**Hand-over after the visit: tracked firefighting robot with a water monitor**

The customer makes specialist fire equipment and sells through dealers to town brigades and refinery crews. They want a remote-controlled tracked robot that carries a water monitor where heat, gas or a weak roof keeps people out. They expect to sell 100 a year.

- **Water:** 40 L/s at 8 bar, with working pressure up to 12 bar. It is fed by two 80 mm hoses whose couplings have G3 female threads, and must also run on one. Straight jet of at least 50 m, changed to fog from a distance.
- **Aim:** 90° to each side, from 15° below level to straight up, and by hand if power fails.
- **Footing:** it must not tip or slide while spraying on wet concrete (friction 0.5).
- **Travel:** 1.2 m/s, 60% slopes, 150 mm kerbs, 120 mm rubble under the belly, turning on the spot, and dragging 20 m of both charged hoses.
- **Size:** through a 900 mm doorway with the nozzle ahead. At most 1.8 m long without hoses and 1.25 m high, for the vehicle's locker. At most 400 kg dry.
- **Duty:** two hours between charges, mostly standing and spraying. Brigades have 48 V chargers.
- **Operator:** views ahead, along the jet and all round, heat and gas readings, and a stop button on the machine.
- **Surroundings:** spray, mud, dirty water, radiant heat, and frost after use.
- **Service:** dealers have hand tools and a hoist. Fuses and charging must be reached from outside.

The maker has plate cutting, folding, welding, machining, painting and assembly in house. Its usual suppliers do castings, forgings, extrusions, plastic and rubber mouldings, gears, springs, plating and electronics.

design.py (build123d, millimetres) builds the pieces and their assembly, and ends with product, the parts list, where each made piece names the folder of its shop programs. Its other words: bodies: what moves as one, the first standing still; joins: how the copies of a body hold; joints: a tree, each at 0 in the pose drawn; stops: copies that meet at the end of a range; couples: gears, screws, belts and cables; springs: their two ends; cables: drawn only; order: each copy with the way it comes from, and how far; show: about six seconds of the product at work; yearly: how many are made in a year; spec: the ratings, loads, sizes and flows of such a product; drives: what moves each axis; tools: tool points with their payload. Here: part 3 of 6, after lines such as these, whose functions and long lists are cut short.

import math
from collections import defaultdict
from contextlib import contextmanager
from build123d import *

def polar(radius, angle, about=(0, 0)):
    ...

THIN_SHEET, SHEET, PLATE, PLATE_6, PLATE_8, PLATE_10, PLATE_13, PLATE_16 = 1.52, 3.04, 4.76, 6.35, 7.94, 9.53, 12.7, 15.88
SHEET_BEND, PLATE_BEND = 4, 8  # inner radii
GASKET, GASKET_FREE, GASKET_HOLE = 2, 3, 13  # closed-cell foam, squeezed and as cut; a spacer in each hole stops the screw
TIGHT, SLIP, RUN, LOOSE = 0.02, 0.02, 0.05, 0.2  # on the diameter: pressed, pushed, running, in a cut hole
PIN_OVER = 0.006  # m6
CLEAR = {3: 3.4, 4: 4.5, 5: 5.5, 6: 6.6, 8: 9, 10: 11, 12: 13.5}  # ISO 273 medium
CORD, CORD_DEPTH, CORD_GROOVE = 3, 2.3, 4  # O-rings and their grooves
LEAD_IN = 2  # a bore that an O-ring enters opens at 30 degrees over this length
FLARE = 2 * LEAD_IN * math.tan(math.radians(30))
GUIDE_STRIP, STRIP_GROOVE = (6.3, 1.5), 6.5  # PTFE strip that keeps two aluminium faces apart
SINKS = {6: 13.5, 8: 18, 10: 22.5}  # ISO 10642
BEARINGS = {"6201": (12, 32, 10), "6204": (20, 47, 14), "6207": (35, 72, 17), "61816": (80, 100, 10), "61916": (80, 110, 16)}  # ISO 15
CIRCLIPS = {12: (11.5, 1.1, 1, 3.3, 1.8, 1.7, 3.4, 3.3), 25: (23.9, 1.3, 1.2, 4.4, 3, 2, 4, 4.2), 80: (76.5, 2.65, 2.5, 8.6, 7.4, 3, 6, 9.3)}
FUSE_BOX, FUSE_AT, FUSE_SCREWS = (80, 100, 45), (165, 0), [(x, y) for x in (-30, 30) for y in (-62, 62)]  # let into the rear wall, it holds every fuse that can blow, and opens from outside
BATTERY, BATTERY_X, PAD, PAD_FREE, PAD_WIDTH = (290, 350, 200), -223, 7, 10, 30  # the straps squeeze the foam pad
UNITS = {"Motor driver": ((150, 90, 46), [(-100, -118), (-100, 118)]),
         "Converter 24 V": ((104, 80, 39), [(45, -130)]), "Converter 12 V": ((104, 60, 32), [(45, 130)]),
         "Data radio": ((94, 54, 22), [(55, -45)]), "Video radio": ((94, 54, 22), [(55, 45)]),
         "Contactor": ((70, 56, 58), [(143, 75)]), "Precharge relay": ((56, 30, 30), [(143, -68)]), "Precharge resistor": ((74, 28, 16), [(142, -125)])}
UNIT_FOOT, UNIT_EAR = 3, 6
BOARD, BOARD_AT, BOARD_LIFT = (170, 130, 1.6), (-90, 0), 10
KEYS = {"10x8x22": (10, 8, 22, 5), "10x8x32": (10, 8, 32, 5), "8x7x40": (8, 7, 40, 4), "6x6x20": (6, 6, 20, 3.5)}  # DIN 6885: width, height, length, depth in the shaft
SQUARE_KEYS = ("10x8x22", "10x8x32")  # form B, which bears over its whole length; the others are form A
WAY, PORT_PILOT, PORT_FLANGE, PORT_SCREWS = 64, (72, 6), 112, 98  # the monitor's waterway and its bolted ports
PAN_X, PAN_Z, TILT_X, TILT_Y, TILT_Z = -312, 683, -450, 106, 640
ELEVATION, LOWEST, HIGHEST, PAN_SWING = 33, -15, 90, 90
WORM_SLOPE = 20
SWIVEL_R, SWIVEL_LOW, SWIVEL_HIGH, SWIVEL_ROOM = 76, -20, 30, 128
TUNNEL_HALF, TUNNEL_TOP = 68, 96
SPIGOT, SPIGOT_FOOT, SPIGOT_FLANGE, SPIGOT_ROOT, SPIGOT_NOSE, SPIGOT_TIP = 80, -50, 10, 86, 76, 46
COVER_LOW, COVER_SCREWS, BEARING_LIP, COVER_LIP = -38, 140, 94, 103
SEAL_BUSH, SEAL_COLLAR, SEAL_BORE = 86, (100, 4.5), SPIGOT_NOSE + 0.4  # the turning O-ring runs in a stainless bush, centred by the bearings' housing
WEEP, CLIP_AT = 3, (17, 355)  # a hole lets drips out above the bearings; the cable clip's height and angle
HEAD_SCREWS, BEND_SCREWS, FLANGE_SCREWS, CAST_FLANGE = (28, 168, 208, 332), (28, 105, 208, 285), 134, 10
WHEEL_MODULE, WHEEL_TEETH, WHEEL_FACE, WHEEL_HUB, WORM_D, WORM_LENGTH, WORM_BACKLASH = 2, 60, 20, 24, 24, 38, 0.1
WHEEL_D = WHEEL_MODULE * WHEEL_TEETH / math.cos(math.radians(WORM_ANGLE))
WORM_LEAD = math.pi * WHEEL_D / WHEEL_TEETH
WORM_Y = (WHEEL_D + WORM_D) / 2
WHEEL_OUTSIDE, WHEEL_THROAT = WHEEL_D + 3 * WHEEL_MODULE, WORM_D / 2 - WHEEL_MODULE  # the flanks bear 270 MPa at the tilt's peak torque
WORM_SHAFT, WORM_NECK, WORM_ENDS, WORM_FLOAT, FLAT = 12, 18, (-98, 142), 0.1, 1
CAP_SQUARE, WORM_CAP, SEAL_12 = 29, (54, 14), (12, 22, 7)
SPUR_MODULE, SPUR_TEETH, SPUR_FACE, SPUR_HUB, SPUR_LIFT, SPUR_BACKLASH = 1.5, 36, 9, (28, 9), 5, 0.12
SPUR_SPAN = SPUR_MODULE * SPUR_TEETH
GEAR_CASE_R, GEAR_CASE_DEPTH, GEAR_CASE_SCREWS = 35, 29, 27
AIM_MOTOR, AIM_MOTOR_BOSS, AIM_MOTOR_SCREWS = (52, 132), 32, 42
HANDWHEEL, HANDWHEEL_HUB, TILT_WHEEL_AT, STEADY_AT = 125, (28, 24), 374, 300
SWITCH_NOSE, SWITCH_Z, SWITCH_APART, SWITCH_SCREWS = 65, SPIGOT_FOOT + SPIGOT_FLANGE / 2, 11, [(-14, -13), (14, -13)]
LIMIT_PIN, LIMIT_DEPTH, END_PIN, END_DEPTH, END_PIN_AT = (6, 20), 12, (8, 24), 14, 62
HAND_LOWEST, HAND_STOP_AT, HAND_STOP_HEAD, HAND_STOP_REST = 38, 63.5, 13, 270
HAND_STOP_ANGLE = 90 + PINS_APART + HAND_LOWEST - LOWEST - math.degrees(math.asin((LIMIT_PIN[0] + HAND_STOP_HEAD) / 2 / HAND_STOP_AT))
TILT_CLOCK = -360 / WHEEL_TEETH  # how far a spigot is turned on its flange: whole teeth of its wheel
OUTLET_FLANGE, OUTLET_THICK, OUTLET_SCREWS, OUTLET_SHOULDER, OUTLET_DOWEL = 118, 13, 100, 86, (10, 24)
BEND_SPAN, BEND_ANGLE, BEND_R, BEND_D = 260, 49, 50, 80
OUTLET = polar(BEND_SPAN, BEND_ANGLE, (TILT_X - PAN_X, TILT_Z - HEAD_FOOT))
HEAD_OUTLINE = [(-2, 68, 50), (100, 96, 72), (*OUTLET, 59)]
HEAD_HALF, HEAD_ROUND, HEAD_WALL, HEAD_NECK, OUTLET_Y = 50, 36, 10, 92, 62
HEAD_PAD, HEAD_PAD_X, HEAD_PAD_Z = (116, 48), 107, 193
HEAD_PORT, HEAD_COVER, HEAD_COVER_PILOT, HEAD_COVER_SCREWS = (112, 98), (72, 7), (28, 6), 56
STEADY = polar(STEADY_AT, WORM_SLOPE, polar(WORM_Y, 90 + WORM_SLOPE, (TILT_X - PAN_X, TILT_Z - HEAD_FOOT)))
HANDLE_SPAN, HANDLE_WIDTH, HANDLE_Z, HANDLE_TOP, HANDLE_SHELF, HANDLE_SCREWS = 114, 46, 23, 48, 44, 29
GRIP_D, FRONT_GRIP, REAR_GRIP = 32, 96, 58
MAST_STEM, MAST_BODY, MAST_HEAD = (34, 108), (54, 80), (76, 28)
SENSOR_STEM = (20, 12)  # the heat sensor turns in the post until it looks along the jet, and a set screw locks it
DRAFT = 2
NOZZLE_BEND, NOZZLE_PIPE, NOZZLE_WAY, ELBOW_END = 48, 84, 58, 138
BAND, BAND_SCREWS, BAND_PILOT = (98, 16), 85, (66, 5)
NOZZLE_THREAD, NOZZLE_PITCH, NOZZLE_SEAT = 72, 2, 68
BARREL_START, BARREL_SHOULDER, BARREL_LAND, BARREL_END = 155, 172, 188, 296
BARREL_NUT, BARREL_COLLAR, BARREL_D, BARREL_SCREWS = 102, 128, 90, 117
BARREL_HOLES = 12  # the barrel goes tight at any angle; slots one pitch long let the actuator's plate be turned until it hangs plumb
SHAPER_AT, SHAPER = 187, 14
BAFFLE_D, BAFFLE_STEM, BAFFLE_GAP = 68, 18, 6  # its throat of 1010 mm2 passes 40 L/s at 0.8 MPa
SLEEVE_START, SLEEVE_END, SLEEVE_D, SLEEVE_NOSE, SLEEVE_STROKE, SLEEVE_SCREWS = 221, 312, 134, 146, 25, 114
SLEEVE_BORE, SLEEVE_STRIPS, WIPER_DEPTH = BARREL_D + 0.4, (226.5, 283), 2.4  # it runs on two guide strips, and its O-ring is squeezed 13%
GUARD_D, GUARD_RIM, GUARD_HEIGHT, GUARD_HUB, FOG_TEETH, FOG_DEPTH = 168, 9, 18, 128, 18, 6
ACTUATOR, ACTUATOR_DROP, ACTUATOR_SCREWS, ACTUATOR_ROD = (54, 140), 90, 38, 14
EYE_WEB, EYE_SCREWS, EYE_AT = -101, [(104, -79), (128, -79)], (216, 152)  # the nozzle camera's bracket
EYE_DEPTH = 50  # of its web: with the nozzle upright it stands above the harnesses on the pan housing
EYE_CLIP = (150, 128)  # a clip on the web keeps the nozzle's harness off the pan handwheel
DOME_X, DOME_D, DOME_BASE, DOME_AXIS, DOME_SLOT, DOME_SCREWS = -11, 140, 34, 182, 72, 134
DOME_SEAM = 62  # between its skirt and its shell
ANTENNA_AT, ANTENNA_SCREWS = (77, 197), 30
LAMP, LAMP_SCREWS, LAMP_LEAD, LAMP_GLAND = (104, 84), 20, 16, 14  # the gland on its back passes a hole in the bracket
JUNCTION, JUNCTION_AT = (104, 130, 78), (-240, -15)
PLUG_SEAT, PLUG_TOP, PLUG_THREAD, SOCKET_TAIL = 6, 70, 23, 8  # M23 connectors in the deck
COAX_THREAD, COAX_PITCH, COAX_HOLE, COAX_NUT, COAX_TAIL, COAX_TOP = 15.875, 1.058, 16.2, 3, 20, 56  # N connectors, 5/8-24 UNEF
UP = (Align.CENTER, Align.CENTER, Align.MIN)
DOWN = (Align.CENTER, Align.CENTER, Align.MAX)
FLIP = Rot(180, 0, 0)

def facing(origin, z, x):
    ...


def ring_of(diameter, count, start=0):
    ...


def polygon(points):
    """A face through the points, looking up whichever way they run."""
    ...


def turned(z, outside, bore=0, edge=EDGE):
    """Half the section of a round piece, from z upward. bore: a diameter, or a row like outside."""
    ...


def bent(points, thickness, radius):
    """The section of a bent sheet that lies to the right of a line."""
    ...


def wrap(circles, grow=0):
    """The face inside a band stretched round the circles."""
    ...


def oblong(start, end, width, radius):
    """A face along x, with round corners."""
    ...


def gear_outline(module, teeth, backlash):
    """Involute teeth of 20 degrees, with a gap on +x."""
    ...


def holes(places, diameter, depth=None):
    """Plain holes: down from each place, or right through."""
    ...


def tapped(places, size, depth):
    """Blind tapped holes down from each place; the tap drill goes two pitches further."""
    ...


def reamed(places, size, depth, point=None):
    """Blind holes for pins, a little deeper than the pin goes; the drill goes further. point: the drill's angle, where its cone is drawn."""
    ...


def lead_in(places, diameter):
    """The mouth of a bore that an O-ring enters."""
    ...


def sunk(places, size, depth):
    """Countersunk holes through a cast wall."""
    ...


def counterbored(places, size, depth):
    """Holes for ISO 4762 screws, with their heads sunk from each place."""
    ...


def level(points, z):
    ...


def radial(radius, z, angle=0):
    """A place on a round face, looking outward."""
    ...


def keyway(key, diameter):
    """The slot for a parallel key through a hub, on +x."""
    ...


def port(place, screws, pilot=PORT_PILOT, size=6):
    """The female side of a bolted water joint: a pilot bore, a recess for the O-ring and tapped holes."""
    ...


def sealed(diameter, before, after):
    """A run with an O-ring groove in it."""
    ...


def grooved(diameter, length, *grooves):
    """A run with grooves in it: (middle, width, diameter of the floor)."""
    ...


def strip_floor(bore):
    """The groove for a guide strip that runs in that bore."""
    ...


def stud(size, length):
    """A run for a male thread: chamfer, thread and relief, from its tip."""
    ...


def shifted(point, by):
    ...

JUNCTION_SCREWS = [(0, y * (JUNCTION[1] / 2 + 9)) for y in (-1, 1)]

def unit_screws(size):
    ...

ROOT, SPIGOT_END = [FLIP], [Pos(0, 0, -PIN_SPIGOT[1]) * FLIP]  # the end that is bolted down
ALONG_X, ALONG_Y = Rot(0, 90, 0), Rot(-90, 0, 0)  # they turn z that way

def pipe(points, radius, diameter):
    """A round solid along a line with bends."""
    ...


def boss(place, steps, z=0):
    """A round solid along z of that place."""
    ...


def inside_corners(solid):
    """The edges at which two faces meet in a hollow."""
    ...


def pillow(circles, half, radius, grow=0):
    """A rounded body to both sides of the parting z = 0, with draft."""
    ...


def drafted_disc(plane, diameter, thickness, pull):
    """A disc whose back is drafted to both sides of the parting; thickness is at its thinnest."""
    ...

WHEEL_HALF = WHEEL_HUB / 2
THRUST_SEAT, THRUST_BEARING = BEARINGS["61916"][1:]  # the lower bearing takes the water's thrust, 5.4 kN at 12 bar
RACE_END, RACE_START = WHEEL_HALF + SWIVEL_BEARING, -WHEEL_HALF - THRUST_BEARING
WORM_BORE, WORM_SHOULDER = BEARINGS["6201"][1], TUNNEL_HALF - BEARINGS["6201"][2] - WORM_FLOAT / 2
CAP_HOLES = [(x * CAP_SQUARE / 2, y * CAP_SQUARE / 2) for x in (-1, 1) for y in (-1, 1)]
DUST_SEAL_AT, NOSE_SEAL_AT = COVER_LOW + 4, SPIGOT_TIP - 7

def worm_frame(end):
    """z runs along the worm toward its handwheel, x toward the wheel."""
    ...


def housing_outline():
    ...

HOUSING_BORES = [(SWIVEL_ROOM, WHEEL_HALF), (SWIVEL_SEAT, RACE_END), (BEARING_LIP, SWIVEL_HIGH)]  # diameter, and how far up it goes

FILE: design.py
COLLAR_FOOT = SWIVEL_HIGH - SEAL_COLLAR[1]
WEEP_HOLE, CLIP_HOLE = radial(SWIVEL_R, (RACE_END + COLLAR_FOOT) / 2, 270), radial(SWIVEL_R, *CLIP_AT)


def make_swivel_housing():
    with BuildPart() as housing:
        extrude(Pos(0, 0, SWIVEL_LOW) * housing_outline(), SWIVEL_HIGH - SWIVEL_LOW)
        for diameter, top in HOUSING_BORES:
            holes([Pos(0, 0, top)], diameter, top - SWIVEL_LOW)
        holes([Pos(0, 0, SWIVEL_HIGH)], *SEAL_COLLAR)
        holes([WEEP_HOLE], WEEP, SWIVEL_R - SPIGOT / 2)
        tapped([CLIP_HOLE], 5, 11)
        holes([worm_frame(1)], WORM_BORE)
        tapped([worm_frame(end) * Pos(x, y, TUNNEL_HALF) for end in (-1, 1) for x, y in CAP_HOLES], 4, 12)
        tapped(level([polar(FLANGE_SCREWS / 2, angle) for angle in {*HEAD_SCREWS, *BEND_SCREWS}], SWIVEL_HIGH), 6, 12)
        counterbored(level(ring_of(COVER_SCREWS, 4, 45), SWIVEL_HIGH), 5, 9)
        tapped([Pos(x, TUNNEL_TOP, z) * ALONG_Y for x, z in SWITCH_SCREWS], 4, 8)
    return housing.part


END_PIN_HOLE = Pos(0, END_PIN_AT, COVER_LOW) * FLIP
HAND_STOPS = [Pos(*polar(HAND_STOP_AT, angle), COVER_LOW) * FLIP for angle in (HAND_STOP_REST, HAND_STOP_ANGLE)]


def make_swivel_cover():
    with BuildPart() as cover:
        revolve(turned(COVER_LOW, [(2 * SWIVEL_R, SWIVEL_LOW - COVER_LOW), (SWIVEL_ROOM - RUN, -WHEEL_HALF - SWIVEL_LOW)],
                       [(SPIGOT_ROOT + 0.3, RACE_START - 1.5 - COVER_LOW), (COVER_LIP, 1.5), (THRUST_SEAT, THRUST_BEARING)]), Axis.Z)
        holes(ring_of(COVER_SCREWS, 4, 45), 5)
        reamed([END_PIN_HOLE], END_PIN[0], END_DEPTH, 118)
        tapped(HAND_STOPS, 8, 13)
    return cover.part


BUSH_TOP, BUSH_SEAL_AT = SPIGOT_TIP + 0.5, NOSE_SEAL_AT + 1


def make_seal_bush():
    """Its collar is pressed into the housing; a standing O-ring seals it to the casting."""
    skirt = SEAL_COLLAR[1] - 0.5
    with BuildPart() as bush:
        revolve(turned(COLLAR_FOOT, [(SEAL_COLLAR[0] + 3 * TIGHT, SEAL_COLLAR[1]), *sealed(SEAL_BUSH, BUSH_SEAL_AT - 2 - SWIVEL_HIGH, BUSH_TOP - BUSH_SEAL_AT - 2)],
                       [(SPIGOT + 2, skirt), (SEAL_BORE + FLARE, SEAL_BORE, LEAD_IN), (SEAL_BORE, BUSH_TOP - COLLAR_FOOT - skirt - LEAD_IN)]), Axis.Z)
    return bush.part


WORM_TIP, WORM_ROOT = WORM_D + 2 * WHEEL_MODULE, WORM_D - 2.5 * WHEEL_MODULE
WORM_GAP = WORM_LEAD / 2 - 2.5 * WHEEL_MODULE * math.tan(math.radians(20))  # width of the groove's floor
WORM_FLATS = [(WORM_ENDS[0], 12), (WORM_ENDS[1] - 20, 20)]  # from, length


def worm_blank():
    journal, neck = WORM_SHAFT + TIGHT / 4, (WORM_NECK, WORM_SHOULDER - WORM_LENGTH / 2)
    return turned(WORM_ENDS[0], [(journal, -WORM_SHOULDER - WORM_ENDS[0]), neck, (WORM_TIP, WORM_LENGTH), neck, (journal, WORM_ENDS[1] - WORM_SHOULDER)])


def flat(z, length):
    """A flat for a set screw, on +x of a 12 mm shaft."""
    with Locations((WORM_SHAFT / 2 - FLAT, 0, z)):
        Box(WORM_SHAFT, WORM_SHAFT, length, align=(Align.MIN, Align.CENTER, Align.MIN), mode=Mode.SUBTRACT)


def make_worm():
    """One right-hand start; a ridge lies on +x at z = 0."""
    root, out = WORM_ROOT / 2, WORM_TIP / 2 + 0.5
    wide = WORM_GAP / 2 + (out - root) * math.tan(math.radians(20))
    section = Plane.XZ * polygon([(root, -WORM_GAP / 2), (out, -wide), (out, wide), (root, WORM_GAP / 2)])
    turn = Solid.sweep(section, Edge.make_helix(WORM_LEAD, WORM_LEAD, root), is_frenet=True)
    with BuildPart() as worm:
        revolve(worm_blank(), Axis.Z)
        for k in range(-4, 4):
            add(Pos(0, 0, (k - 0.5) * WORM_LEAD) * turn, mode=Mode.SUBTRACT, clean=False)
        for z, length in WORM_FLATS:
            flat(z, length)
    return worm.part


def wheel_gap_section(z):
    """What the worm's thread sweeps out of the wheel at that height; the gap looks along +x."""
    pitch_r, root = WHEEL_D / 2, WORM_Y - math.sqrt((WORM_TIP / 2 + WHEEL_MODULE / 4) ** 2 - z**2)

    def flank(radius, side):
        reached = []
        for turn in (math.radians(k / 10) for k in range(-250, 251)):
            toward = WORM_Y - radius * math.cos(turn)
            half = WORM_LEAD / 4 + WORM_BACKLASH / 2 - (math.hypot(toward, z) - WORM_D / 2) * math.tan(math.radians(20))
            middle = WORM_LEAD * math.atan2(z, toward) / 2 / math.pi
            reached += [side * (turn + (middle - radius * math.sin(turn)) / pitch_r) + half / pitch_r] if half > 0 else []
        return (*polar(radius, side * math.degrees(max(reached))), z)

    left, right = ([flank(root + share * (WHEEL_OUTSIDE / 2 + 0.3 - root), side) for share in (0, 0.5, 1)] for side in (-1, 1))
    return Face(Wire([Edge.make_spline(left), Edge.make_line(left[2], right[2]), Edge.make_spline(right[::-1]), Edge.make_line(right[0], left[0])]))


def make_worm_wheel():
    """Its rim is throated, so that the teeth wrap round the worm and touch it along a line."""
    with BuildPart() as gap:
        loft([wheel_gap_section((WHEEL_FACE + 0.4) * k / 4) for k in range(-2, 3)])
    with BuildPart() as wheel:
        Cylinder(WHEEL_OUTSIDE / 2, WHEEL_FACE)
        Torus(WORM_Y, WHEEL_THROAT, mode=Mode.SUBTRACT)
        Cylinder(SPIGOT / 2 + 5.5, WHEEL_HUB)
        holes([(0, 0)], SPIGOT + RUN)
        keyway("6x6x20", SPIGOT)
        with PolarLocations(0, WHEEL_TEETH):
            add(gap.part, mode=Mode.SUBTRACT, clean=False)
    return wheel.part


def make_worm_cap():
    with BuildPart() as cap:
        revolve(turned(0, [WORM_CAP], [(27, 1), (WORM_SHAFT + 2, WORM_CAP[1] - SEAL_12[2] - 1), SEAL_12[1:]]), Axis.Z)
        holes(CAP_HOLES, CLEAR[4])
    return cap.part


GEAR_CENTRES = [(0, 0), (-SPUR_SPAN, 0)]
GEAR_CASE_HOLES = [(-SPUR_SPAN / 2, y) for y in (-GEAR_CASE_SCREWS, GEAR_CASE_SCREWS)]
AIM_MOTOR_HOLES = ring_of(AIM_MOTOR_SCREWS, 4, 45)


def make_gear_plate():
    with BuildPart() as plate:
        extrude(wrap([(*p, GEAR_CASE_R) for p in GEAR_CENTRES]), PLATE_6)
        holes(GEAR_CENTRES[:1], 27)
        holes(GEAR_CENTRES[1:], AIM_MOTOR_BOSS + LOOSE)
        holes(CAP_HOLES + [shifted(p, GEAR_CENTRES[1]) for p in AIM_MOTOR_HOLES], CLEAR[4])
        holes(GEAR_CASE_HOLES, 5)
    return plate.part


def make_gear_cover():
    with BuildPart() as cover:
        extrude(wrap([(*p, GEAR_CASE_R) for p in GEAR_CENTRES]), GEAR_CASE_DEPTH)
        fillet(cover.edges().group_by(Axis.Z)[-1], 3)
        holes(level(GEAR_CENTRES, GEAR_CASE_DEPTH - 3), SPUR_SPAN + 2 * SPUR_MODULE + 4, GEAR_CASE_DEPTH)
        holes(GEAR_CASE_HOLES, CLEAR[5])
    return cover.part


def spur_blank():
    return turned(0, [(SPUR_SPAN + 2 * SPUR_MODULE, SPUR_FACE), SPUR_HUB], WORM_SHAFT + SLIP, edge=0)


SPUR_SCREW = radial(SPUR_HUB[0] / 2, SPUR_FACE + SPUR_HUB[1] / 2)


def make_spur_gear():
    with BuildPart() as gear:
        extrude(gear_outline(SPUR_MODULE, SPUR_TEETH, SPUR_BACKLASH), SPUR_FACE)
        Cylinder(SPUR_HUB[0] / 2, SPUR_FACE + SPUR_HUB[1], align=UP)
        holes([(0, 0)], WORM_SHAFT + SLIP)
        holes([SPUR_SCREW], 5, 11)
    return gear.part


HANDWHEEL_SHAFT = TILT_WHEEL_AT - WORM_ENDS[1]


def make_handwheel_shaft():
    with BuildPart() as shaft:
        Cylinder(WORM_SHAFT / 2, HANDWHEEL_SHAFT, align=UP)
        flat(0, 20)
        flat(HANDWHEEL_SHAFT - 20, 20)
    return shaft.part


COUPLING_SCREWS = [radial(13, z) for z in (-10, 10)]


def make_shaft_coupling():
    with BuildPart() as coupling:
        revolve(turned(-20, [(26, 40)], WORM_SHAFT + SLIP, 0.3), Axis.Z)
        holes(COUPLING_SCREWS, 5, 10)
    return coupling.part


def make_shaft_steady():
    reach = TILT_Y - OUTLET_Y
    with BuildPart() as steady:
        revolve(turned(-10, [*stud(8, 10), (22, reach + 13)]), Axis.Z)
        holes([radial(0, reach)], WORM_SHAFT + 0.2)
    return steady.part


SWITCH_HOLES = [(x, SWITCH_Z) for x in (-SWITCH_APART, SWITCH_APART)]


def make_switch_plate():
    with BuildPart() as plate:
        with BuildSketch():
            with Locations((0, (SWITCH_Z + SWITCH_SCREWS[0][1]) / 2 - 1)):
                RectangleRounded(42, 48, 4)
        extrude(amount=SHEET)
        holes(SWITCH_SCREWS, CLEAR[4])
        holes(SWITCH_HOLES, 8)  # M8 x 1
    return plate.part


# ---------------------------------------------------------------- monitor castings
NOSE_BORE, NOSE_DEPTH = SEAL_BUSH + LOOSE, SPIGOT_TIP - SWIVEL_HIGH + 1
OUTLET_HOLES, OUTLET_DOWELS = ring_of(OUTLET_SCREWS, 6, 30), ring_of(OUTLET_SCREWS, 2)  # x lies along the return bend


def cast_flange(place, diameter, pull):
    return drafted_disc(Plane(place), diameter, CAST_FLANGE - 1, pull)


# The head's origin is the foot of the pan axis; it is parted at y = 0
HEAD_OUTLET = Pos(OUTLET[0], OUTLET_Y, OUTLET[1]) * ALONG_Y
HEAD_JOINT = HEAD_OUTLET * Rot(0, 0, -BEND_ANGLE)
HEAD_STEADY = Pos(STEADY[0], OUTLET_Y, STEADY[1]) * ALONG_Y
HEAD_BOSS = Pos(HEAD_PORT[0], -HEAD_HALF - 5, HEAD_PORT[1]) * Rot(90, 0, 0)
HEAD_TOP = Pos(HEAD_PAD_X, 0, HEAD_PAD_Z)
HEAD_SINKS = level([polar(FLANGE_SCREWS / 2, angle - 90) for angle in HEAD_SCREWS], CAST_FLANGE)


def head_outside():
    with BuildPart(mode=Mode.PRIVATE) as outside:
        add(Rot(90, 0, 0) * pillow(HEAD_OUTLINE, HEAD_HALF, HEAD_ROUND))
        for feature, blend in ((boss(Rot(0, 0, 90), [(HEAD_NECK, 63)]), 8), (boss(HEAD_OUTLET, [(OUTLET_FLANGE - 30, OUTLET_FLANGE + 4, 20), (OUTLET_FLANGE + 4, OUTLET_FLANGE, OUTLET_Y)], -OUTLET_Y - 20), 6),
                               (boss(HEAD_BOSS, [(HEAD_COVER[0] + 8, HEAD_COVER[0], 24)], -24), 4), (boss(HEAD_STEADY, [(34, 28, 20)], -20), 4)):
            add(feature)
            fillet(inside_corners(outside.part), blend)
        add(cast_flange(Pos(), 2 * SWIVEL_R, (0, 1, 0)))
        add(boss(Pos(), [(HEAD_NECK + 18, CAST_FLANGE + 3), (HEAD_NECK + 18, HEAD_NECK - 1, 10)]))
        with BuildSketch(Plane.XZ):
            with Locations((HEAD_PAD_X, HEAD_PAD_Z + 5)):
                RectangleRounded(HEAD_PAD[0], 86, 4, align=(Align.CENTER, Align.MAX))
        extrude(amount=HEAD_PAD[1] / 2, both=True, taper=DRAFT)
        holes([HEAD_TOP * FLIP], 2 * HEAD_PAD[0], 10)
    return outside.part


def head_core(prints=1):
    with BuildPart(mode=Mode.PRIVATE) as core:
        add(Rot(90, 0, 0) * pillow(HEAD_OUTLINE, HEAD_HALF, HEAD_ROUND, -HEAD_WALL))
        add(boss(Pos(), [(WAY + 6, 60 + prints)], -prints))
        add(boss(HEAD_OUTLET, [(WAY + 5, WAY + 2, 40), (WAY + 2, WAY + 2 - prints / 5, prints)], -40))
    return core.part


def make_monitor_head():
    with BuildPart() as head:
        add(head_outside())
        add(head_core(), mode=Mode.SUBTRACT)
        holes([FLIP], NOSE_BORE, NOSE_DEPTH)
        lead_in([FLIP], NOSE_BORE)
        sunk(HEAD_SINKS, 6, CAST_FLANGE)
        port(HEAD_JOINT, OUTLET_HOLES, size=8)
        reamed([HEAD_JOINT * Pos(p) for p in OUTLET_DOWELS], OUTLET_DOWEL[0], OUTLET_DOWEL[1] / 2)
        tapped([HEAD_STEADY], 8, 11)
        port(HEAD_BOSS, ring_of(HEAD_COVER_SCREWS, 4, 45), HEAD_COVER_PILOT, 5)
        holes([HEAD_BOSS], 24, 30)
        tapped([HEAD_TOP * Pos(x, 0) for x in (-HANDLE_SCREWS, HANDLE_SCREWS)], 8, 14)
        tapped([HEAD_TOP], 12, 18)
    return head.part


def make_head_cover():
    """It shuts the port through which the head is flushed."""
    pilot, depth = HEAD_COVER_PILOT
    with BuildPart() as cover:
        revolve(turned(-depth, [(pilot - 0.1, depth), HEAD_COVER], edge=1), Axis.Z)
        holes(ring_of(HEAD_COVER_SCREWS, 4, 45), CLEAR[5])
    return cover.part


# The return bend's origin lies on the tilt housing; x runs to the head's outlet, and it is parted at z = 0
BEND_CROWN, BEND_LEG = 70, TILT_Y + SWIVEL_HIGH - OUTLET_Y
BEND_PORT = Pos(BEND_SPAN, -BEND_LEG, 0) * ALONG_Y
BEND_SINKS = [ALONG_Y * Pos(*polar(FLANGE_SCREWS / 2, angle + BEND_ANGLE - 180 - WORM_SLOPE), CAST_FLANGE) for angle in BEND_SCREWS]


def bend_line(past):
    return [(0, -past, 0), (0, BEND_CROWN, 0), (BEND_SPAN, BEND_CROWN, 0), (BEND_SPAN, -BEND_LEG - PORT_PILOT[1] * (past > 0) - past, 0)]


def return_bend_outside():
    with BuildPart(mode=Mode.PRIVATE) as outside:
        add(pipe(bend_line(-4), BEND_R, BEND_D))
        for feature, blend in ((boss(ALONG_Y, [(BEND_D + 34, CAST_FLANGE - 1), (BEND_D + 34, BEND_D - 10, 28)]), 8), (drafted_disc(Plane(BEND_PORT), OUTLET_FLANGE, OUTLET_THICK + 1.5, (0, 0, 1)), 2)):
            add(feature)
            fillet(inside_corners(outside.part).filter_by_position(Axis.Y, -BEND_LEG + 5, BEND_CROWN), blend)
        add(cast_flange(ALONG_Y, 2 * SWIVEL_R, (0, 0, 1)))
        add(boss(BEND_PORT, [(PORT_PILOT[0] - 0.1, PORT_PILOT[1] + 5)], -PORT_PILOT[1]))
    return outside.part


def return_bend_core(prints=1):
    return pipe(bend_line(prints), BEND_R, WAY)


def make_return_bend():
    with BuildPart() as bend:
        add(return_bend_outside())
        add(return_bend_core(), mode=Mode.SUBTRACT)
        holes([Rot(90, 0, 0)], NOSE_BORE, NOSE_DEPTH)
        lead_in([Rot(90, 0, 0)], NOSE_BORE)
        sunk(BEND_SINKS, 6, CAST_FLANGE)
        with BuildSketch(BEND_PORT * Pos(0, 0, OUTLET_THICK)):  # the seat of the screws' heads
            Circle(OUTLET_FLANGE / 2 + 1)
            Circle(OUTLET_SHOULDER / 2, mode=Mode.SUBTRACT)
        extrude(amount=6, mode=Mode.SUBTRACT)
        for points, diameter in ((OUTLET_HOLES, CLEAR[8]), (OUTLET_DOWELS, OUTLET_DOWEL[0] + SLIP)):
            holes([BEND_PORT * Pos(*p, OUTLET_THICK) for p in points], diameter, OUTLET_THICK)
    return bend.part


# The nozzle elbow's origin is where the jet's line meets the tilt axis; the jet runs along x, and it is parted at z = 0
ELBOW_FACE = TILT_Y + SPIGOT_FOOT
NOZZLE_INLET, NOZZLE_OUTLET = Pos(0, ELBOW_FACE, 0) * ALONG_Y, Pos(ELBOW_END, 0, 0) * ALONG_X


def nozzle_line(past):
    return [(0, ELBOW_FACE + past, 0), (0, 0, 0), (ELBOW_END + past, 0, 0)]


def nozzle_elbow_outside():
    with BuildPart(mode=Mode.PRIVATE) as outside:
        add(pipe(nozzle_line(-4), NOZZLE_BEND, NOZZLE_PIPE))
        add(boss(NOZZLE_INLET, [(NOZZLE_PIPE - 20, PORT_FLANGE, 6), (PORT_FLANGE, 15)], -21))
        add(boss(NOZZLE_OUTLET, [(NOZZLE_PIPE - 1, BAND[0], 22), (BAND[0], 14)], -36))
        fillet(inside_corners(outside.part), 3)
    return outside.part


def nozzle_elbow_core(prints=1):
    return pipe(nozzle_line(prints), NOZZLE_BEND, NOZZLE_WAY + 4)


def make_nozzle_elbow():
    with BuildPart() as elbow:
        add(nozzle_elbow_outside())
        add(nozzle_elbow_core(), mode=Mode.SUBTRACT)
        port(NOZZLE_INLET, ring_of(PORT_SCREWS, 6, TILT_CLOCK - WORM_SLOPE - ELEVATION))
        port(NOZZLE_OUTLET, ring_of(BAND_SCREWS, 6), BAND_PILOT, 5)
    return elbow.part


# ---------------------------------------------------------------- nozzle; z runs along the jet, x is up
BAND_END = ELBOW_END + BAND[1]
NOZZLE_THREAD_END = BAND_END + 17
MOUTH = 10  # the barrel's mouth and the baffle open at 45 degrees
BAND_SEAL_AT, SLEEVE_SEAL_AT = SHAPER_AT - 5, SLEEVE_END - SLEEVE_STROKE - 17
BARREL_LOCK = radial(BARREL_NUT / 2, BARREL_START + 5.5)  # a set screw keeps the barrel from working loose
ACTUATOR_AT = (-ACTUATOR_DROP, 0)
ACTUATOR_HOLES = [(-ACTUATOR_DROP, y * ACTUATOR_SCREWS / 2) for y in (-1, 1)]
PLATE_BACK = BARREL_SHOULDER - PLATE_6


def make_nozzle_band():
    pilot, depth = BAND_PILOT
    with BuildPart() as band:
        revolve(turned(ELBOW_END - depth, [(pilot - 0.1, depth), BAND, (NOZZLE_THREAD - 3, 4), (NOZZLE_THREAD, 11), (NOZZLE_THREAD, NOZZLE_SEAT - 0.1, 2),
                                           *sealed(NOZZLE_SEAT - 0.1, BAND_SEAL_AT - 2 - NOZZLE_THREAD_END, 3)], NOZZLE_WAY), Axis.Z)
        counterbored(level(ring_of(BAND_SCREWS, 6), BAND_END), 5, 7)
    return band.part

def make_nozzle_barrel():
    floor = SHAPER_AT + SHAPER
    grooves = sorted([(SLEEVE_SEAL_AT - BARREL_LAND, CORD_GROOVE, BARREL_D - 2 * WIPER_DEPTH), *((z - BARREL_LAND, STRIP_GROOVE, strip_floor(SLEEVE_BORE)) for z in SLEEVE_STRIPS)])
    with BuildPart() as barrel:
        revolve(turned(BARREL_START, [(BARREL_NUT, BARREL_SHOULDER - BARREL_START), (BARREL_COLLAR, BARREL_LAND - BARREL_SHOULDER), *grooved(BARREL_D, BARREL_END - BARREL_LAND, *grooves)],
                       [(NOZZLE_THREAD, NOZZLE_THREAD_END - 1 - BARREL_START), (NOZZLE_THREAD + 1, 5), (NOZZLE_SEAT + FLARE, NOZZLE_SEAT, LEAD_IN), (NOZZLE_SEAT, floor - NOZZLE_THREAD_END - 4 - LEAD_IN),
                        (NOZZLE_WAY, BARREL_END - 2 - MOUTH - floor), (NOZZLE_WAY, NOZZLE_WAY + 2 * MOUTH, MOUTH), (NOZZLE_WAY + 2 * MOUTH, 2)]), Axis.Z)
        tapped([Pos(x, y, BARREL_SHOULDER) * FLIP for x, y in ring_of(BARREL_SCREWS, BARREL_HOLES, 45)], 5, 11)
        holes([BARREL_LOCK], 5, 20)
    return barrel.part


def shaper_blank():
    return turned(0, [(NOZZLE_SEAT - LOOSE, SHAPER)], 12.2, 0.3)


def make_stream_shaper():
    """Six vanes straighten the flow and carry the baffle."""
    with BuildPart() as shaper:
        with BuildSketch() as outline:
            Circle(NOZZLE_WAY / 2 + 1)
            Circle(11, mode=Mode.SUBTRACT)
            with PolarLocations(0, 3):
                Rectangle(NOZZLE_SEAT, 3, mode=Mode.SUBTRACT)
            fillet(outline.vertices(), 3)
        revolve(shaper_blank(), Axis.Z)
        extrude(outline.sketch, SHAPER, mode=Mode.SUBTRACT)
    return shaper.part


def make_baffle():
    floor, cone = SHAPER_AT + SHAPER, (BAFFLE_D - BAFFLE_STEM) / 2
    lip = round(BARREL_END - 2 - MOUTH + (BAFFLE_D - NOZZLE_WAY) / 2 + BAFFLE_GAP * math.sqrt(2), 1)
    with BuildPart() as baffle:
        revolve(turned(SHAPER_AT - 16, [*stud(12, 20), (12, SHAPER - 4), (BAFFLE_STEM, lip - cone - floor), (BAFFLE_STEM, BAFFLE_D, cone), (BAFFLE_D, 7)]), Axis.Z)
    return baffle.part


def make_nozzle_sleeve():
    length = SLEEVE_END - SLEEVE_START
    with BuildPart() as sleeve:
        revolve(turned(SLEEVE_START, [(SLEEVE_D, length - 54), (SLEEVE_D, SLEEVE_NOSE, 14), (SLEEVE_NOSE, 26), (SLEEVE_NOSE, GUARD_HUB, 14)], [(SLEEVE_BORE + FLARE, SLEEVE_BORE, LEAD_IN), (SLEEVE_BORE, length - LEAD_IN)]), Axis.Z)
        tapped([Pos(x, y, SLEEVE_START) * FLIP for x, y in ring_of(SLEEVE_SCREWS, 4, 45)], 6, 12)
        tapped(level(ring_of(SLEEVE_SCREWS, 3, 60), SLEEVE_END), 6, 12)
    return sleeve.part


def guard_blank():
    return turned(0, [(GUARD_D, GUARD_HEIGHT)], BARREL_D + 2, 0)


def make_nozzle_guard():
    """A guard ring on six spokes. Forward, its bore turns the baffle's cone into a jet; drawn back, only its teeth meet the cone, and break it into fog."""
    with BuildPart() as guard:
        with BuildSketch() as windows:
            Circle(GUARD_D / 2 - GUARD_RIM)
            Circle(GUARD_HUB / 2, mode=Mode.SUBTRACT)
            with PolarLocations(0, 3):
                Rectangle(GUARD_D, 12, mode=Mode.SUBTRACT)
            fillet(windows.vertices(), 4.5)
        revolve(guard_blank(), Axis.Z)
        fillet(guard.edges().group_by(Axis.Z)[-1].sort_by(SortBy.LENGTH)[-1], 4)
        extrude(windows.sketch, GUARD_HEIGHT, mode=Mode.SUBTRACT)
        holes(level(ring_of(BARREL_D, FOG_TEETH, 10), GUARD_HEIGHT), 10, FOG_DEPTH)
        counterbored(level(ring_of(SLEEVE_SCREWS, 3, 60), GUARD_HEIGHT), 6, 8)
    return guard.part


def make_sleeve_yoke():
    with BuildPart() as yoke:
        extrude(wrap([(0, 0, SLEEVE_D / 2), (*ACTUATOR_AT, 16)]), PLATE_6)
        holes([(0, 0)], BARREL_D + 2)
        holes([ACTUATOR_AT], CLEAR[8])
        with Locations(*(Pos(p) * FLIP for p in ring_of(SLEEVE_SCREWS, 4, 45))):
            CounterSinkHole(CLEAR[6] / 2, SINKS[6] / 2, counter_sink_angle=90)
    return yoke.part


def clocking_slot():
    with BuildSketch(mode=Mode.PRIVATE) as slot:
        SlotArc(Edge.make_circle(BARREL_SCREWS / 2, start_angle=45 - 180 / BARREL_HOLES, end_angle=45 + 180 / BARREL_HOLES), CLEAR[5])
    return slot.face()


def make_actuator_plate():
    with BuildPart() as plate:
        with BuildSketch():
            add(wrap([(0, 0, SLEEVE_D / 2), (*ACTUATOR_AT, ACTUATOR[0] / 2 + 4)]))
            add(wrap([(20, -58, 22), (*EYE_SCREWS[0], 16), (*EYE_SCREWS[1], 14)]))
            with PolarLocations(0, 4):
                add(clocking_slot(), mode=Mode.SUBTRACT)
        extrude(amount=PLATE_6)
        holes([(0, 0)], BARREL_NUT + 0.4)
        holes([ACTUATOR_AT], ACTUATOR_ROD + 2)
        holes(ACTUATOR_HOLES, CLEAR[5])
        holes(EYE_SCREWS, 5)
    return plate.part


EYE_HOLES = [facing((EYE_AT[0], EYE_WEB, EYE_AT[1] + z), (0, -1, 0), (0, 0, 1)) for z in (-9, 9)]
EYE_CLIP_HOLE = facing((EYE_CLIP[0], EYE_WEB, EYE_CLIP[1]), (0, -1, 0), (-1, 0, 0))


def make_camera_bracket():
    low, high, back = EYE_SCREWS[0][0] - 12, EYE_SCREWS[1][0] + 34, PLATE_BACK - EYE_DEPTH
    with BuildPart() as bracket:
        extrude(Plane.YZ.offset(low) * bent([(EYE_WEB, back), (EYE_WEB, PLATE_BACK), (EYE_SCREWS[0][1] + 12, PLATE_BACK)], SHEET, SHEET_BEND), high - low, dir=(1, 0, 0))
        with BuildSketch(Plane.XZ.offset(-EYE_WEB)):
            add(polygon([(high, back), (EYE_AT[0] + 10, EYE_AT[1] - 17), (EYE_AT[0] + 10, EYE_AT[1] + 17), (EYE_AT[0] - 10, EYE_AT[1] + 17), (high, EYE_AT[1])]))
        extrude(amount=-SHEET)
        holes(level(EYE_SCREWS, PLATE_BACK), CLEAR[5], SHEET)
        holes(EYE_HOLES, CLEAR[4], SHEET)
        holes([EYE_CLIP_HOLE], CLEAR[5], SHEET)
    return bracket.part


# ---------------------------------------------------------------- handle and sensor post; the origin is the middle of the head's pad
HANDLE_EARS = [facing((way * HANDLE_SPAN / 2, 0, HANDLE_Z), (way, 0, 0), (0, 1, 0)) for way in (-1, 1)]
HANDLE_CAMERA = [(HANDLE_SPAN / 2 + 21, y) for y in (-10, 10)]


def make_handle_bracket():
    half, shelf = HANDLE_SPAN / 2, HANDLE_TOP - PLATE
    with BuildPart() as bracket:
        extrude(Plane.XZ * bent([(half + HANDLE_SHELF - 8, shelf), (half, shelf), (half, 0), (-half, 0), (-half, shelf)], PLATE, 5), HANDLE_WIDTH / 2, both=True)
        holes([(-HANDLE_SCREWS, 0), (HANDLE_SCREWS, 0)], CLEAR[8])
        holes([(0, 0)], CLEAR[12])
        holes(HANDLE_EARS, CLEAR[8], PLATE)
        holes(HANDLE_CAMERA, CLEAR[4])
    return bracket.part


def grip(length):
    ribs = round((length - 14) / 14)
    with BuildPart() as handle:
        revolve(turned(0, [(GRIP_D, length - 14 * ribs - 10), *[(GRIP_D - 4, 5), (GRIP_D, 9)] * ribs, (GRIP_D + 5, 10)], edge=1.5), Axis.Z)
        tapped(ROOT, 8, 23)
    return handle.part


def make_front_grip():
    return grip(FRONT_GRIP)


def make_rear_grip():
    return grip(REAR_GRIP)


MAST_TOP = MAST_STEM[1] + MAST_BODY[1]
SENSOR_LOCK = radial(MAST_BODY[0] / 2, MAST_TOP - SENSOR_STEM[1] / 2, 90)


def make_sensor_post():
    """z = 0 lies on the handle's bracket; the sensor's lead runs down its bore."""
    across, socket = SENSOR_STEM[0], SENSOR_STEM[1] + 2
    with BuildPart() as post:
        revolve(turned(-20, [*stud(12, 20), MAST_STEM, (MAST_STEM[0], MAST_BODY[0], 4), (MAST_BODY[0], MAST_BODY[1] - 4)], [(0, 20 + 70), (17.5, 17.5, MAST_TOP - 70 - socket), (across, across, socket)]), Axis.Z)
        holes([SENSOR_LOCK], 5, MAST_BODY[0] / 2)
        holes([radial(MAST_STEM[0] / 2, 84, 90)], 8, MAST_STEM[0] / 2)
    return post.part


# ---------------------------------------------------------------- standard parts
CAP_HEADS = {3: (5.5, 2.5), 4: (7, 3), 5: (8.5, 4), 6: (10, 5), 8: (13, 6), 10: (16, 8), 12: (18, 10)}  # ISO 4762: head, key
BUTTON_HEADS = {4: (7.6, 2.2, 2.5), 6: (10.5, 3.3, 4), 8: (14, 4.4, 5)}  # ISO 7380: head, height, key
SUNK_KEYS = {6: 4, 8: 5, 10: 6}  # ISO 10642
HEXAGONS = {5: (8, 3.5, 4.7), 6: (10, 4, 5.2), 8: (13, 5.3, 6.8), 10: (16, 6.4, 8.4), 12: (18, 7.5, 10.8)}  # ISO 4017 and 4032: across flats, head, nut
WASHERS = {5: (5.3, 10, 1), 12: (13, 24, 2.5)}  # ISO 7089
WELD_NUTS = {6: (15, 14, 11), 8: (17, 18, 15)}  # closed at the end: diameter, height, depth of thread


def hexagon(across, z, height, mode=Mode.ADD):
    extrude(Pos(0, 0, z) * polygon(ring_of(across / math.cos(math.pi / 6), 6)), height, mode=mode)


def shank(size, length):
    return [(size - 1.2, size, 0.6), (size, length - 0.6)]


def make_cap_screw(size, length):
    head, key = CAP_HEADS[size]
    with BuildPart() as screw:
        revolve(turned(-length, [*shank(size, length), (head, 0.9 * size), (head, head - 0.2 * size, 0.1 * size)], edge=0), Axis.Z)
        hexagon(key, 0.45 * size, size, Mode.SUBTRACT)
    return screw.part


def make_button_screw(size, length):
    head, height, key = BUTTON_HEADS[size]
    with BuildPart() as screw:
        revolve(turned(-length, [*shank(size, length), (head, 0.15 * height), (head, 0.85 * head, 0.4 * height), (0.85 * head, 0.5 * head, 0.45 * height)], edge=0), Axis.Z)
        hexagon(key, 0.35 * height, height, Mode.SUBTRACT)
    return screw.part


def make_countersunk_screw(size, length):
    cone = 0.62 * size
    with BuildPart() as screw:
        revolve(turned(-length, [*shank(size, length - cone), (size, size + 2 * cone, cone)], edge=0), Axis.Z)
        hexagon(SUNK_KEYS[size], -2.5, 3, Mode.SUBTRACT)
    return screw.part


def make_hex_bolt(size, length):
    with BuildPart() as bolt:
        revolve(turned(-length, shank(size, length), edge=0), Axis.Z)
        hexagon(HEXAGONS[size][0], 0, HEXAGONS[size][1])
    return bolt.part


def make_stud(size, length):
    with BuildPart() as rod:
        revolve(turned(-length, shank(size, length), edge=0), Axis.Z)
    return rod.part


def make_set_screw(size, length):
    with BuildPart() as screw:
        revolve(turned(-length, shank(size, length), edge=0), Axis.Z)
        hexagon(size / 2, -0.4 * size, size, Mode.SUBTRACT)
    return screw.part


def make_nut(size):
    with BuildPart() as nut:
        hexagon(HEXAGONS[size][0], 0, HEXAGONS[size][2])
        holes([(0, 0)], size)
    return nut.part


def make_thin_nut(size, pitch):
    with BuildPart() as nut:
        hexagon(HEXAGONS[size][0], 0, size / 2)
        holes([(0, 0)], size)
    return nut.part


def make_weld_nut(size):
    diameter, height, depth = WELD_NUTS[size]
    with BuildPart() as nut:
        revolve(turned(0, [(diameter, height - 2), (diameter, diameter - 4, 2)], [(size, depth), (0, height - depth)], 0), Axis.Z)
    return nut.part


def make_washer(size):
    return make_ring(*WASHERS[size])


def make_dowel_pin(size, length):
    diameter, lead = size + PIN_OVER, size / 8
    with BuildPart() as pin:
        revolve(turned(0, [(diameter - lead / 2, diameter, lead), (diameter, length - 2 * lead), (diameter, diameter - lead / 2, lead)], edge=0), Axis.Z)
    return pin.part


def make_grease_nipple():
    with BuildPart() as nipple:
        revolve(turned(-5.5, [(6, 5.5), (5, 6.5), (5, 6.5, 1.5), (6.5, 3.5, 2.5)], edge=0), Axis.Z)
        hexagon(7, 0, 3)
    return nipple.part


def make_guide_strip(bore):
    """Cut to length and laid round its groove; z = 0 is its middle."""
    width, thick = GUIDE_STRIP
    with BuildPart() as strip:
        revolve(turned(-width / 2, [(strip_floor(bore) + 2 * thick, width)], strip_floor(bore), 0), Axis.Z)
    return strip.part


HARNESS, BUNDLE = 9, 20  # one of the monitor's harnesses, and all three


def clip_loop(bore):
    """Its middle, beside the screw and above the seat."""
    return bore / 2 + 7.5, bore / 2 + 2.3


def make_cable_clip(bore):
    """The cables run along x; the origin is the seat of its screw."""
    beside, out = clip_loop(bore)
    with BuildPart() as clip:
        with BuildSketch(Plane.YZ):
            with Locations((beside, out)):
                Circle(out)
            add(polygon([(-6, 0), (beside, 0), (beside, 1.8), (-6, 1.8)]))
            with Locations((beside, out)):
                Circle(bore / 2, mode=Mode.SUBTRACT)
        extrude(amount=6, both=True)
        holes([Pos(0, 0, 1.8)], 5.3, 1.8)
    return clip.part


def make_gasket_spacer():
    return make_ring(6.4, 12, GASKET)


def make_ring(bore, outside, width, edge=0):
    """Washers, shims and sleeves."""
    with BuildPart() as ring:
        revolve(turned(0, [(outside, width)], bore, edge), Axis.Z)
    return ring.part


RACEWAYS = {"6207": (8, 43)}  # width and floor of the groove in which the balls carry the axle's end thrust


def race_land(size, length, play=0):
    """The run where a bearing's two rings face each other."""
    bore, outside, _ = BEARINGS[size]
    grooves = [(length / 2, RACEWAYS[size][0] - play, RACEWAYS[size][1] + play)] if size in RACEWAYS else []
    return grooved(bore + 0.32 * (outside - bore) + play, length, *grooves)


def make_inner_ring(size):
    bore, _, width = BEARINGS[size]
    with BuildPart() as ring:
        revolve(turned(0, race_land(size, width), bore, 0.4), Axis.Z)
    return ring.part


def make_outer_ring(size):
    """With its balls and seals."""
    bore, outside, width = BEARINGS[size]
    lip = outside - 0.35 * (outside - bore)
    with BuildPart() as ring:
        revolve(turned(0, [(outside, width)], [(lip, 0.5), *race_land(size, width - 1, 0.1), (lip, 0.5)], 0.3), Axis.Z)
    return ring.part


def make_o_ring(bore):
    with BuildPart() as ring:
        Torus((bore + CORD) / 2, CORD / 2)
    return ring.part


def make_shaft_seal(bore, outside, width):
    with BuildPart() as seal:
        revolve(turned(0, [(outside, width)], [(bore, 1), (bore + 2, 3), (bore + 2, bore, 1), (bore, bore + 4, width - 5)], 0), Axis.Z)
    return seal.part


def make_bush(bore, outside, length, flange, thick):
    """z = 0 is the underside of its flange; it is sold oversize, for pressing in."""
    with BuildPart() as bush:
        revolve(turned(thick - length, [(outside + 2 * TIGHT, length - thick), (flange, thick)], bore, 0.3), Axis.Z)
    return bush.part


def make_circlip(size):
    """Sprung into its groove, with the gap at -y."""
    groove, _, thick, lug, back, eye, wide, gap = CIRCLIPS[size]
    inner, across = groove / 2, (gap + wide) / 2
    down = math.sqrt((inner + lug - eye) ** 2 - across**2)
    with BuildPart() as clip:
        with BuildSketch() as outline:
            with Locations((0, 0.2 * back)):
                Circle(inner + 0.8 * back)
            with Locations((-across, -0.6 * inner), (across, -0.6 * inner)):
                Rectangle(wide, inner + lug, align=(Align.CENTER, Align.MAX))
            Circle(inner + lug, mode=Mode.INTERSECT)
            Circle(inner, mode=Mode.SUBTRACT)
            Rectangle(gap, inner + 2 * lug, align=(Align.CENTER, Align.MAX), mode=Mode.SUBTRACT)
            fillet(outline.vertices(), 0.15 * back)
        extrude(amount=thick)
        holes([(-across, -down), (across, -down)], eye)
    return clip.part


def make_key(size):
    width, height, length, _ = KEYS[size]
    with BuildPart() as key:
        with BuildSketch():
            (Rectangle if size in SQUARE_KEYS else SlotOverall)(length, width)
        extrude(amount=height)
    return key.part


def make_standoff():
    with BuildPart() as standoff:
        hexagon(5.5, 0, BOARD_LIFT)
        Cylinder(1.5, 5, align=DOWN)
        holes([Pos(0, 0, BOARD_LIFT)], 3, 7)
    return standoff.part


def make_gland():
    with BuildPart() as gland:
        revolve(turned(-8, [(20, 8), (19, 8), (24, 12), (24, 17, 5)], 13, 0), Axis.Z)
        hexagon(24, 0, 4)
        holes([(0, 0)], 13)
    return gland.part


def make_deck_socket():
    with BuildPart() as socket:
        revolve(turned(-SOCKET_TAIL, [(20, SOCKET_TAIL + 4), (PLUG_THREAD, PLUG_SEAT + 6)], edge=0), Axis.Z)
        hexagon(27, 0, 4)
    return socket.part


def make_deck_plug():
    """Coupling nut, shell and cable grip; z = 0 is the deck."""
    with BuildPart() as plug:
        revolve(turned(PLUG_SEAT, [(27, 18), (23, 24), (26, 6), (22, 10), (22, 14, PLUG_TOP - PLUG_SEAT - 58)], [(PLUG_THREAD, 10), (0, PLUG_TOP - PLUG_SEAT - 10)]), Axis.Z)
    return plug.part


def make_coax_socket():
    """z = 0 is the deck's top; its flange and seal lie under the deck."""
    with BuildPart() as socket:
        revolve(turned(-COAX_TAIL, [(11, COAX_TAIL - PLATE - 4), (COAX_THREAD, PLATE + 4 + 16)], edge=0), Axis.Z)
        hexagon(22, -PLATE - 4, 4)
    return socket.part


def make_coax_nut():
    with BuildPart() as nut:
        hexagon(19, 0, COAX_NUT)
        holes([(0, 0)], COAX_THREAD)
    return nut.part


def make_coax_plug():
    """Coupling nut, body and boot; z = 0 is the deck."""
    with BuildPart() as plug:
        revolve(turned(PLUG_SEAT, [(20.5, 18), (16, 14), (12, 8, COAX_TOP - PLUG_SEAT - 32)], [(COAX_THREAD, 10), (0, COAX_TOP - PLUG_SEAT - 10)]), Axis.Z)
    return plug.part


def make_panel_nut():
    with BuildPart() as nut:
        hexagon(27, 0, 5)
        holes([(0, 0)], 22)
    return nut.part


def make_handwheel():
    """Three spokes; z = 0 is the shaft's end."""
    hub, length = HANDWHEEL_HUB
    rim = HANDWHEEL / 2 - 6
    with BuildPart() as wheel:
        Cylinder(hub / 2, length, align=DOWN)
        with Locations((0, 0, -5)):
            Torus(rim, 6)
        for angle in (60, 180, 300):
            add(boss(radial(10, -6, angle), [(9.5, 8, rim - 10)]))
        holes([(0, 0)], WORM_SHAFT + SLIP)
        holes([radial(hub / 2, -16)], 5, 11)
    return wheel.part


# ---------------------------------------------------------------- bought units
def make_battery():
    with BuildPart() as battery:
        Box(*BATTERY, align=UP)
        fillet(battery.edges() - battery.edges().group_by(Axis.Z)[0], 8)
        with Locations(*((BATTERY[0] / 2 - 30, y, BATTERY[2]) for y in (-125, 125))):
            Cylinder(12, 16, align=UP)  # terminals under their caps
    return battery.part


def make_unit(name, fins=0):
    """A cased unit on a foot with two screw holes."""
    size = length, width, height = UNITS[name][0]
    with BuildPart() as unit:
        Box(length, width, UNIT_FOOT, align=UP)
        Box(length - 4 * UNIT_EAR, width, height, align=UP)
        if fins:
            with Locations((0, 0, height)):
                with GridLocations(0, width / (fins + 1), 1, fins):
                    Box(length, width / (2 * fins + 2), 8, align=DOWN, mode=Mode.SUBTRACT)
        holes(unit_screws(size), CLEAR[4])
    return unit.part


def panel_switch(front, depth):
    """z = 0 is the panel's face; the body goes through a 22.3 hole."""
    with BuildPart() as switch:
        revolve(turned(-depth, [(21, depth - 13), (22, 13), *front], edge=0), Axis.Z)
    return switch.part


def make_stop_button():
    return panel_switch([(29.5, 11), (18, 9), (40, 10), (40, 26, 9)], 47)


def make_charging_socket():
    return panel_switch([(32, 6), (28, 16)], 30)


def make_isolator():
    with BuildPart() as isolator:
        add(panel_switch([(44, 8), (20, 10)], 50))
        with Locations((0, 0, 18)):
            Box(46, 9, 16, align=UP)
    return isolator.part


LAMP_GLANDS = [facing((-30, side * JUNCTION[1] / 2, 30), (0, side, 0), (1, 0, 0)) for side in (-1, 1)]
CAMERA_GLAND, BOX_GLAND = facing((-JUNCTION[0] / 2, -JUNCTION_AT[1], 22), (-1, 0, 0), (0, 0, 1)), 14


def make_junction_box():
    with BuildPart() as box:
        Box(*JUNCTION, align=UP)
        fillet(box.edges().filter_by(Axis.Z), 8)
        with Locations((0, 0, JUNCTION[2] - 16)):
            Box(JUNCTION[0] + 4, JUNCTION[1] + 4, 3, align=UP)  # the lid's rim
        with Locations((0, 0, JUNCTION[2])):
            with GridLocations(JUNCTION[0] - 20, JUNCTION[1] - 20, 2, 2):
                Cylinder(4.5, 3, align=UP)  # the lid's screws
        for place in (*LAMP_GLANDS, CAMERA_GLAND):
            add(boss(place, [(17, 4), (15, BOX_GLAND - 7), (15, 10, 3)]))
        Box(30, JUNCTION[1] + 36, 4, align=UP)
        holes(JUNCTION_SCREWS, CLEAR[6])
        holes([FLIP], 22, 8)  # over the gland in the deck
    return box.part


def make_fuse_box():
    """z = 0 is the wall's face; its lid has two captive screws."""
    length, width, depth = FUSE_BOX
    with BuildPart() as box:
        for grow, height in (((0, 0), -depth), ((20, 44), 5), ((0, 0), 14)):
            extrude(oblong(-(length + grow[0]) / 2, (length + grow[0]) / 2, width + grow[1], 6), height)
        with Locations(*((0, side * (width / 2 - 10), 14) for side in (-1, 1))):
            Cylinder(6, 4, align=UP)
        holes(FUSE_SCREWS, CLEAR[6])
    return box.part


def make_lamp():
    """z = 0 is its back; it is finned."""
    diameter, length = LAMP
    with BuildPart() as lamp:
        revolve(turned(0, [(68, diameter - 8, 16), (diameter - 8, 14), (diameter, 12), (diameter - 8, length - 56), (diameter, 14)], [(0, length - 6), (diameter - 14, 6)], 0), Axis.Z)
        with PolarLocations(diameter / 2, 12):
            Box(12, 6, length - 20, align=UP, mode=Mode.SUBTRACT)
        holes([Pos(0, y) * FLIP for y in (-LAMP_SCREWS, LAMP_SCREWS)], 6, 12)
        Cylinder(LAMP_LEAD / 2 - 1, LAMP_GLAND, align=DOWN)
    return lamp.part


def make_lamp_lens():
    return make_ring(0, LAMP[0] - 14, 4)


def make_small_camera():
    """It looks along -x, and stands on z = 0."""
    with BuildPart() as camera:
        Box(26, 32, 8, align=UP)
        add(boss(Pos(0, 0, 22) * Rot(0, -90, 0), [(28, 38, 8), (38, 44), (42, 14)], -28))
        holes([Pos(-38, 0, 22) * Rot(0, -90, 0)], 32, 5)
        holes([Pos(0, y) * FLIP for y in (-10, 10)], 4, 10)
    return camera.part


def make_nozzle_camera():
    """It looks along +x, and stands on z = 0."""
    with BuildPart() as camera:
        Box(32, 20, 8, align=UP)
        add(boss(Pos(0, 0, 27) * ALONG_X, [(26, 44, 10), (44, 42), (48, 16)], -16))
        holes([Pos(52, 0, 27) * ALONG_X], 36, 5)
        holes([Pos(x, 0) * FLIP for x in (-9, 9)], 4, 9)
    return camera.part


def make_heat_sensor():
    with BuildPart() as sensor:
        revolve(turned(-SENSOR_STEM[1], [(SENSOR_STEM[0] - RUN, SENSOR_STEM[1]), MAST_HEAD], edge=1), Axis.Z)
        holes([radial(MAST_HEAD[0] / 2, MAST_HEAD[1] / 2, 180)], 16, 4)
    return sensor.part


DOME_GLAND = radial(DOME_SCREWS / 2 - 10, 22, 200)


def make_dome_base():
    with BuildPart() as base:
        revolve(turned(0, [(DOME_SCREWS + 18, 10), (DOME_SCREWS - 16, DOME_BASE - 10), (60, 14)], edge=1), Axis.Z)
        add(boss(DOME_GLAND, [(18, 16), (18, 12, 4)]))
        holes(ring_of(DOME_SCREWS, 4, 45), 6)
    return base.part


DOME_BALL = DOME_D / 2 - 2


def make_dome_body():
    """The white body that pans; its two cheeks carry the head."""
    with BuildPart() as body:
        with Locations((0, 0, DOME_BASE)):
            Cylinder(DOME_D / 2, DOME_AXIS - DOME_BASE, align=UP)
        with Locations((0, 0, DOME_AXIS)):
            Sphere(DOME_D / 2)
            Cylinder(48, DOME_D - 12, rotation=(90, 0, 0))
            Cylinder(DOME_BALL + 1, DOME_SLOT, rotation=(90, 0, 0), mode=Mode.SUBTRACT)
            Box(DOME_D + 2, DOME_SLOT, DOME_D, align=UP, mode=Mode.SUBTRACT)
            Cylinder(15.05, DOME_SLOT + 24, rotation=(90, 0, 0), mode=Mode.SUBTRACT)
        for side in (-1, 1):
            add(boss(facing((0, side * (DOME_D / 2 - 6), DOME_AXIS), (0, side, 0), (1, 0, 0)), [(96, 84, 7), (84, 50, 5)]))
        revolve(turned(DOME_SEAM, [(DOME_D + 2, 1.5)], DOME_D - 2, 0), Axis.Z, mode=Mode.SUBTRACT)
        holes([Pos(0, 0, DOME_BASE + 14.2)], 60.1, 15)
    return body.part


def make_dome_head():
    """The origin is on the tilt axis; its window looks along -x."""
    with BuildPart() as head:
        Sphere(DOME_BALL)
        Box(DOME_D, DOME_SLOT - 1, DOME_D, mode=Mode.INTERSECT)
        Cylinder(15, DOME_SLOT + 23.6, rotation=(90, 0, 0))
        holes([Pos(-DOME_BALL, 0, 0) * Rot(0, -90, 0)], 52, 9)
    return head.part


def make_dome_window():
    return make_ring(0, 52, 3)


def make_antenna():
    """z = 0 lies on the wall; x is up."""
    with BuildPart() as antenna:
        Box(2 * ANTENNA_SCREWS + 20, 28, 28, align=UP)
        holes([(x, 0) for x in (-ANTENNA_SCREWS, ANTENNA_SCREWS)], CLEAR[5])
        holes([Pos(x, 0, 28) for x in (-ANTENNA_SCREWS, ANTENNA_SCREWS)], 9.5, 16)
    return antenna.part


def make_whip():
    """The part above the mount; z is up."""
    with BuildPart() as whip:
        revolve(turned(0, [(13, 110), (13, 6, 8), (6, 196), (8, 6)], edge=0), Axis.Z)
    return whip.part
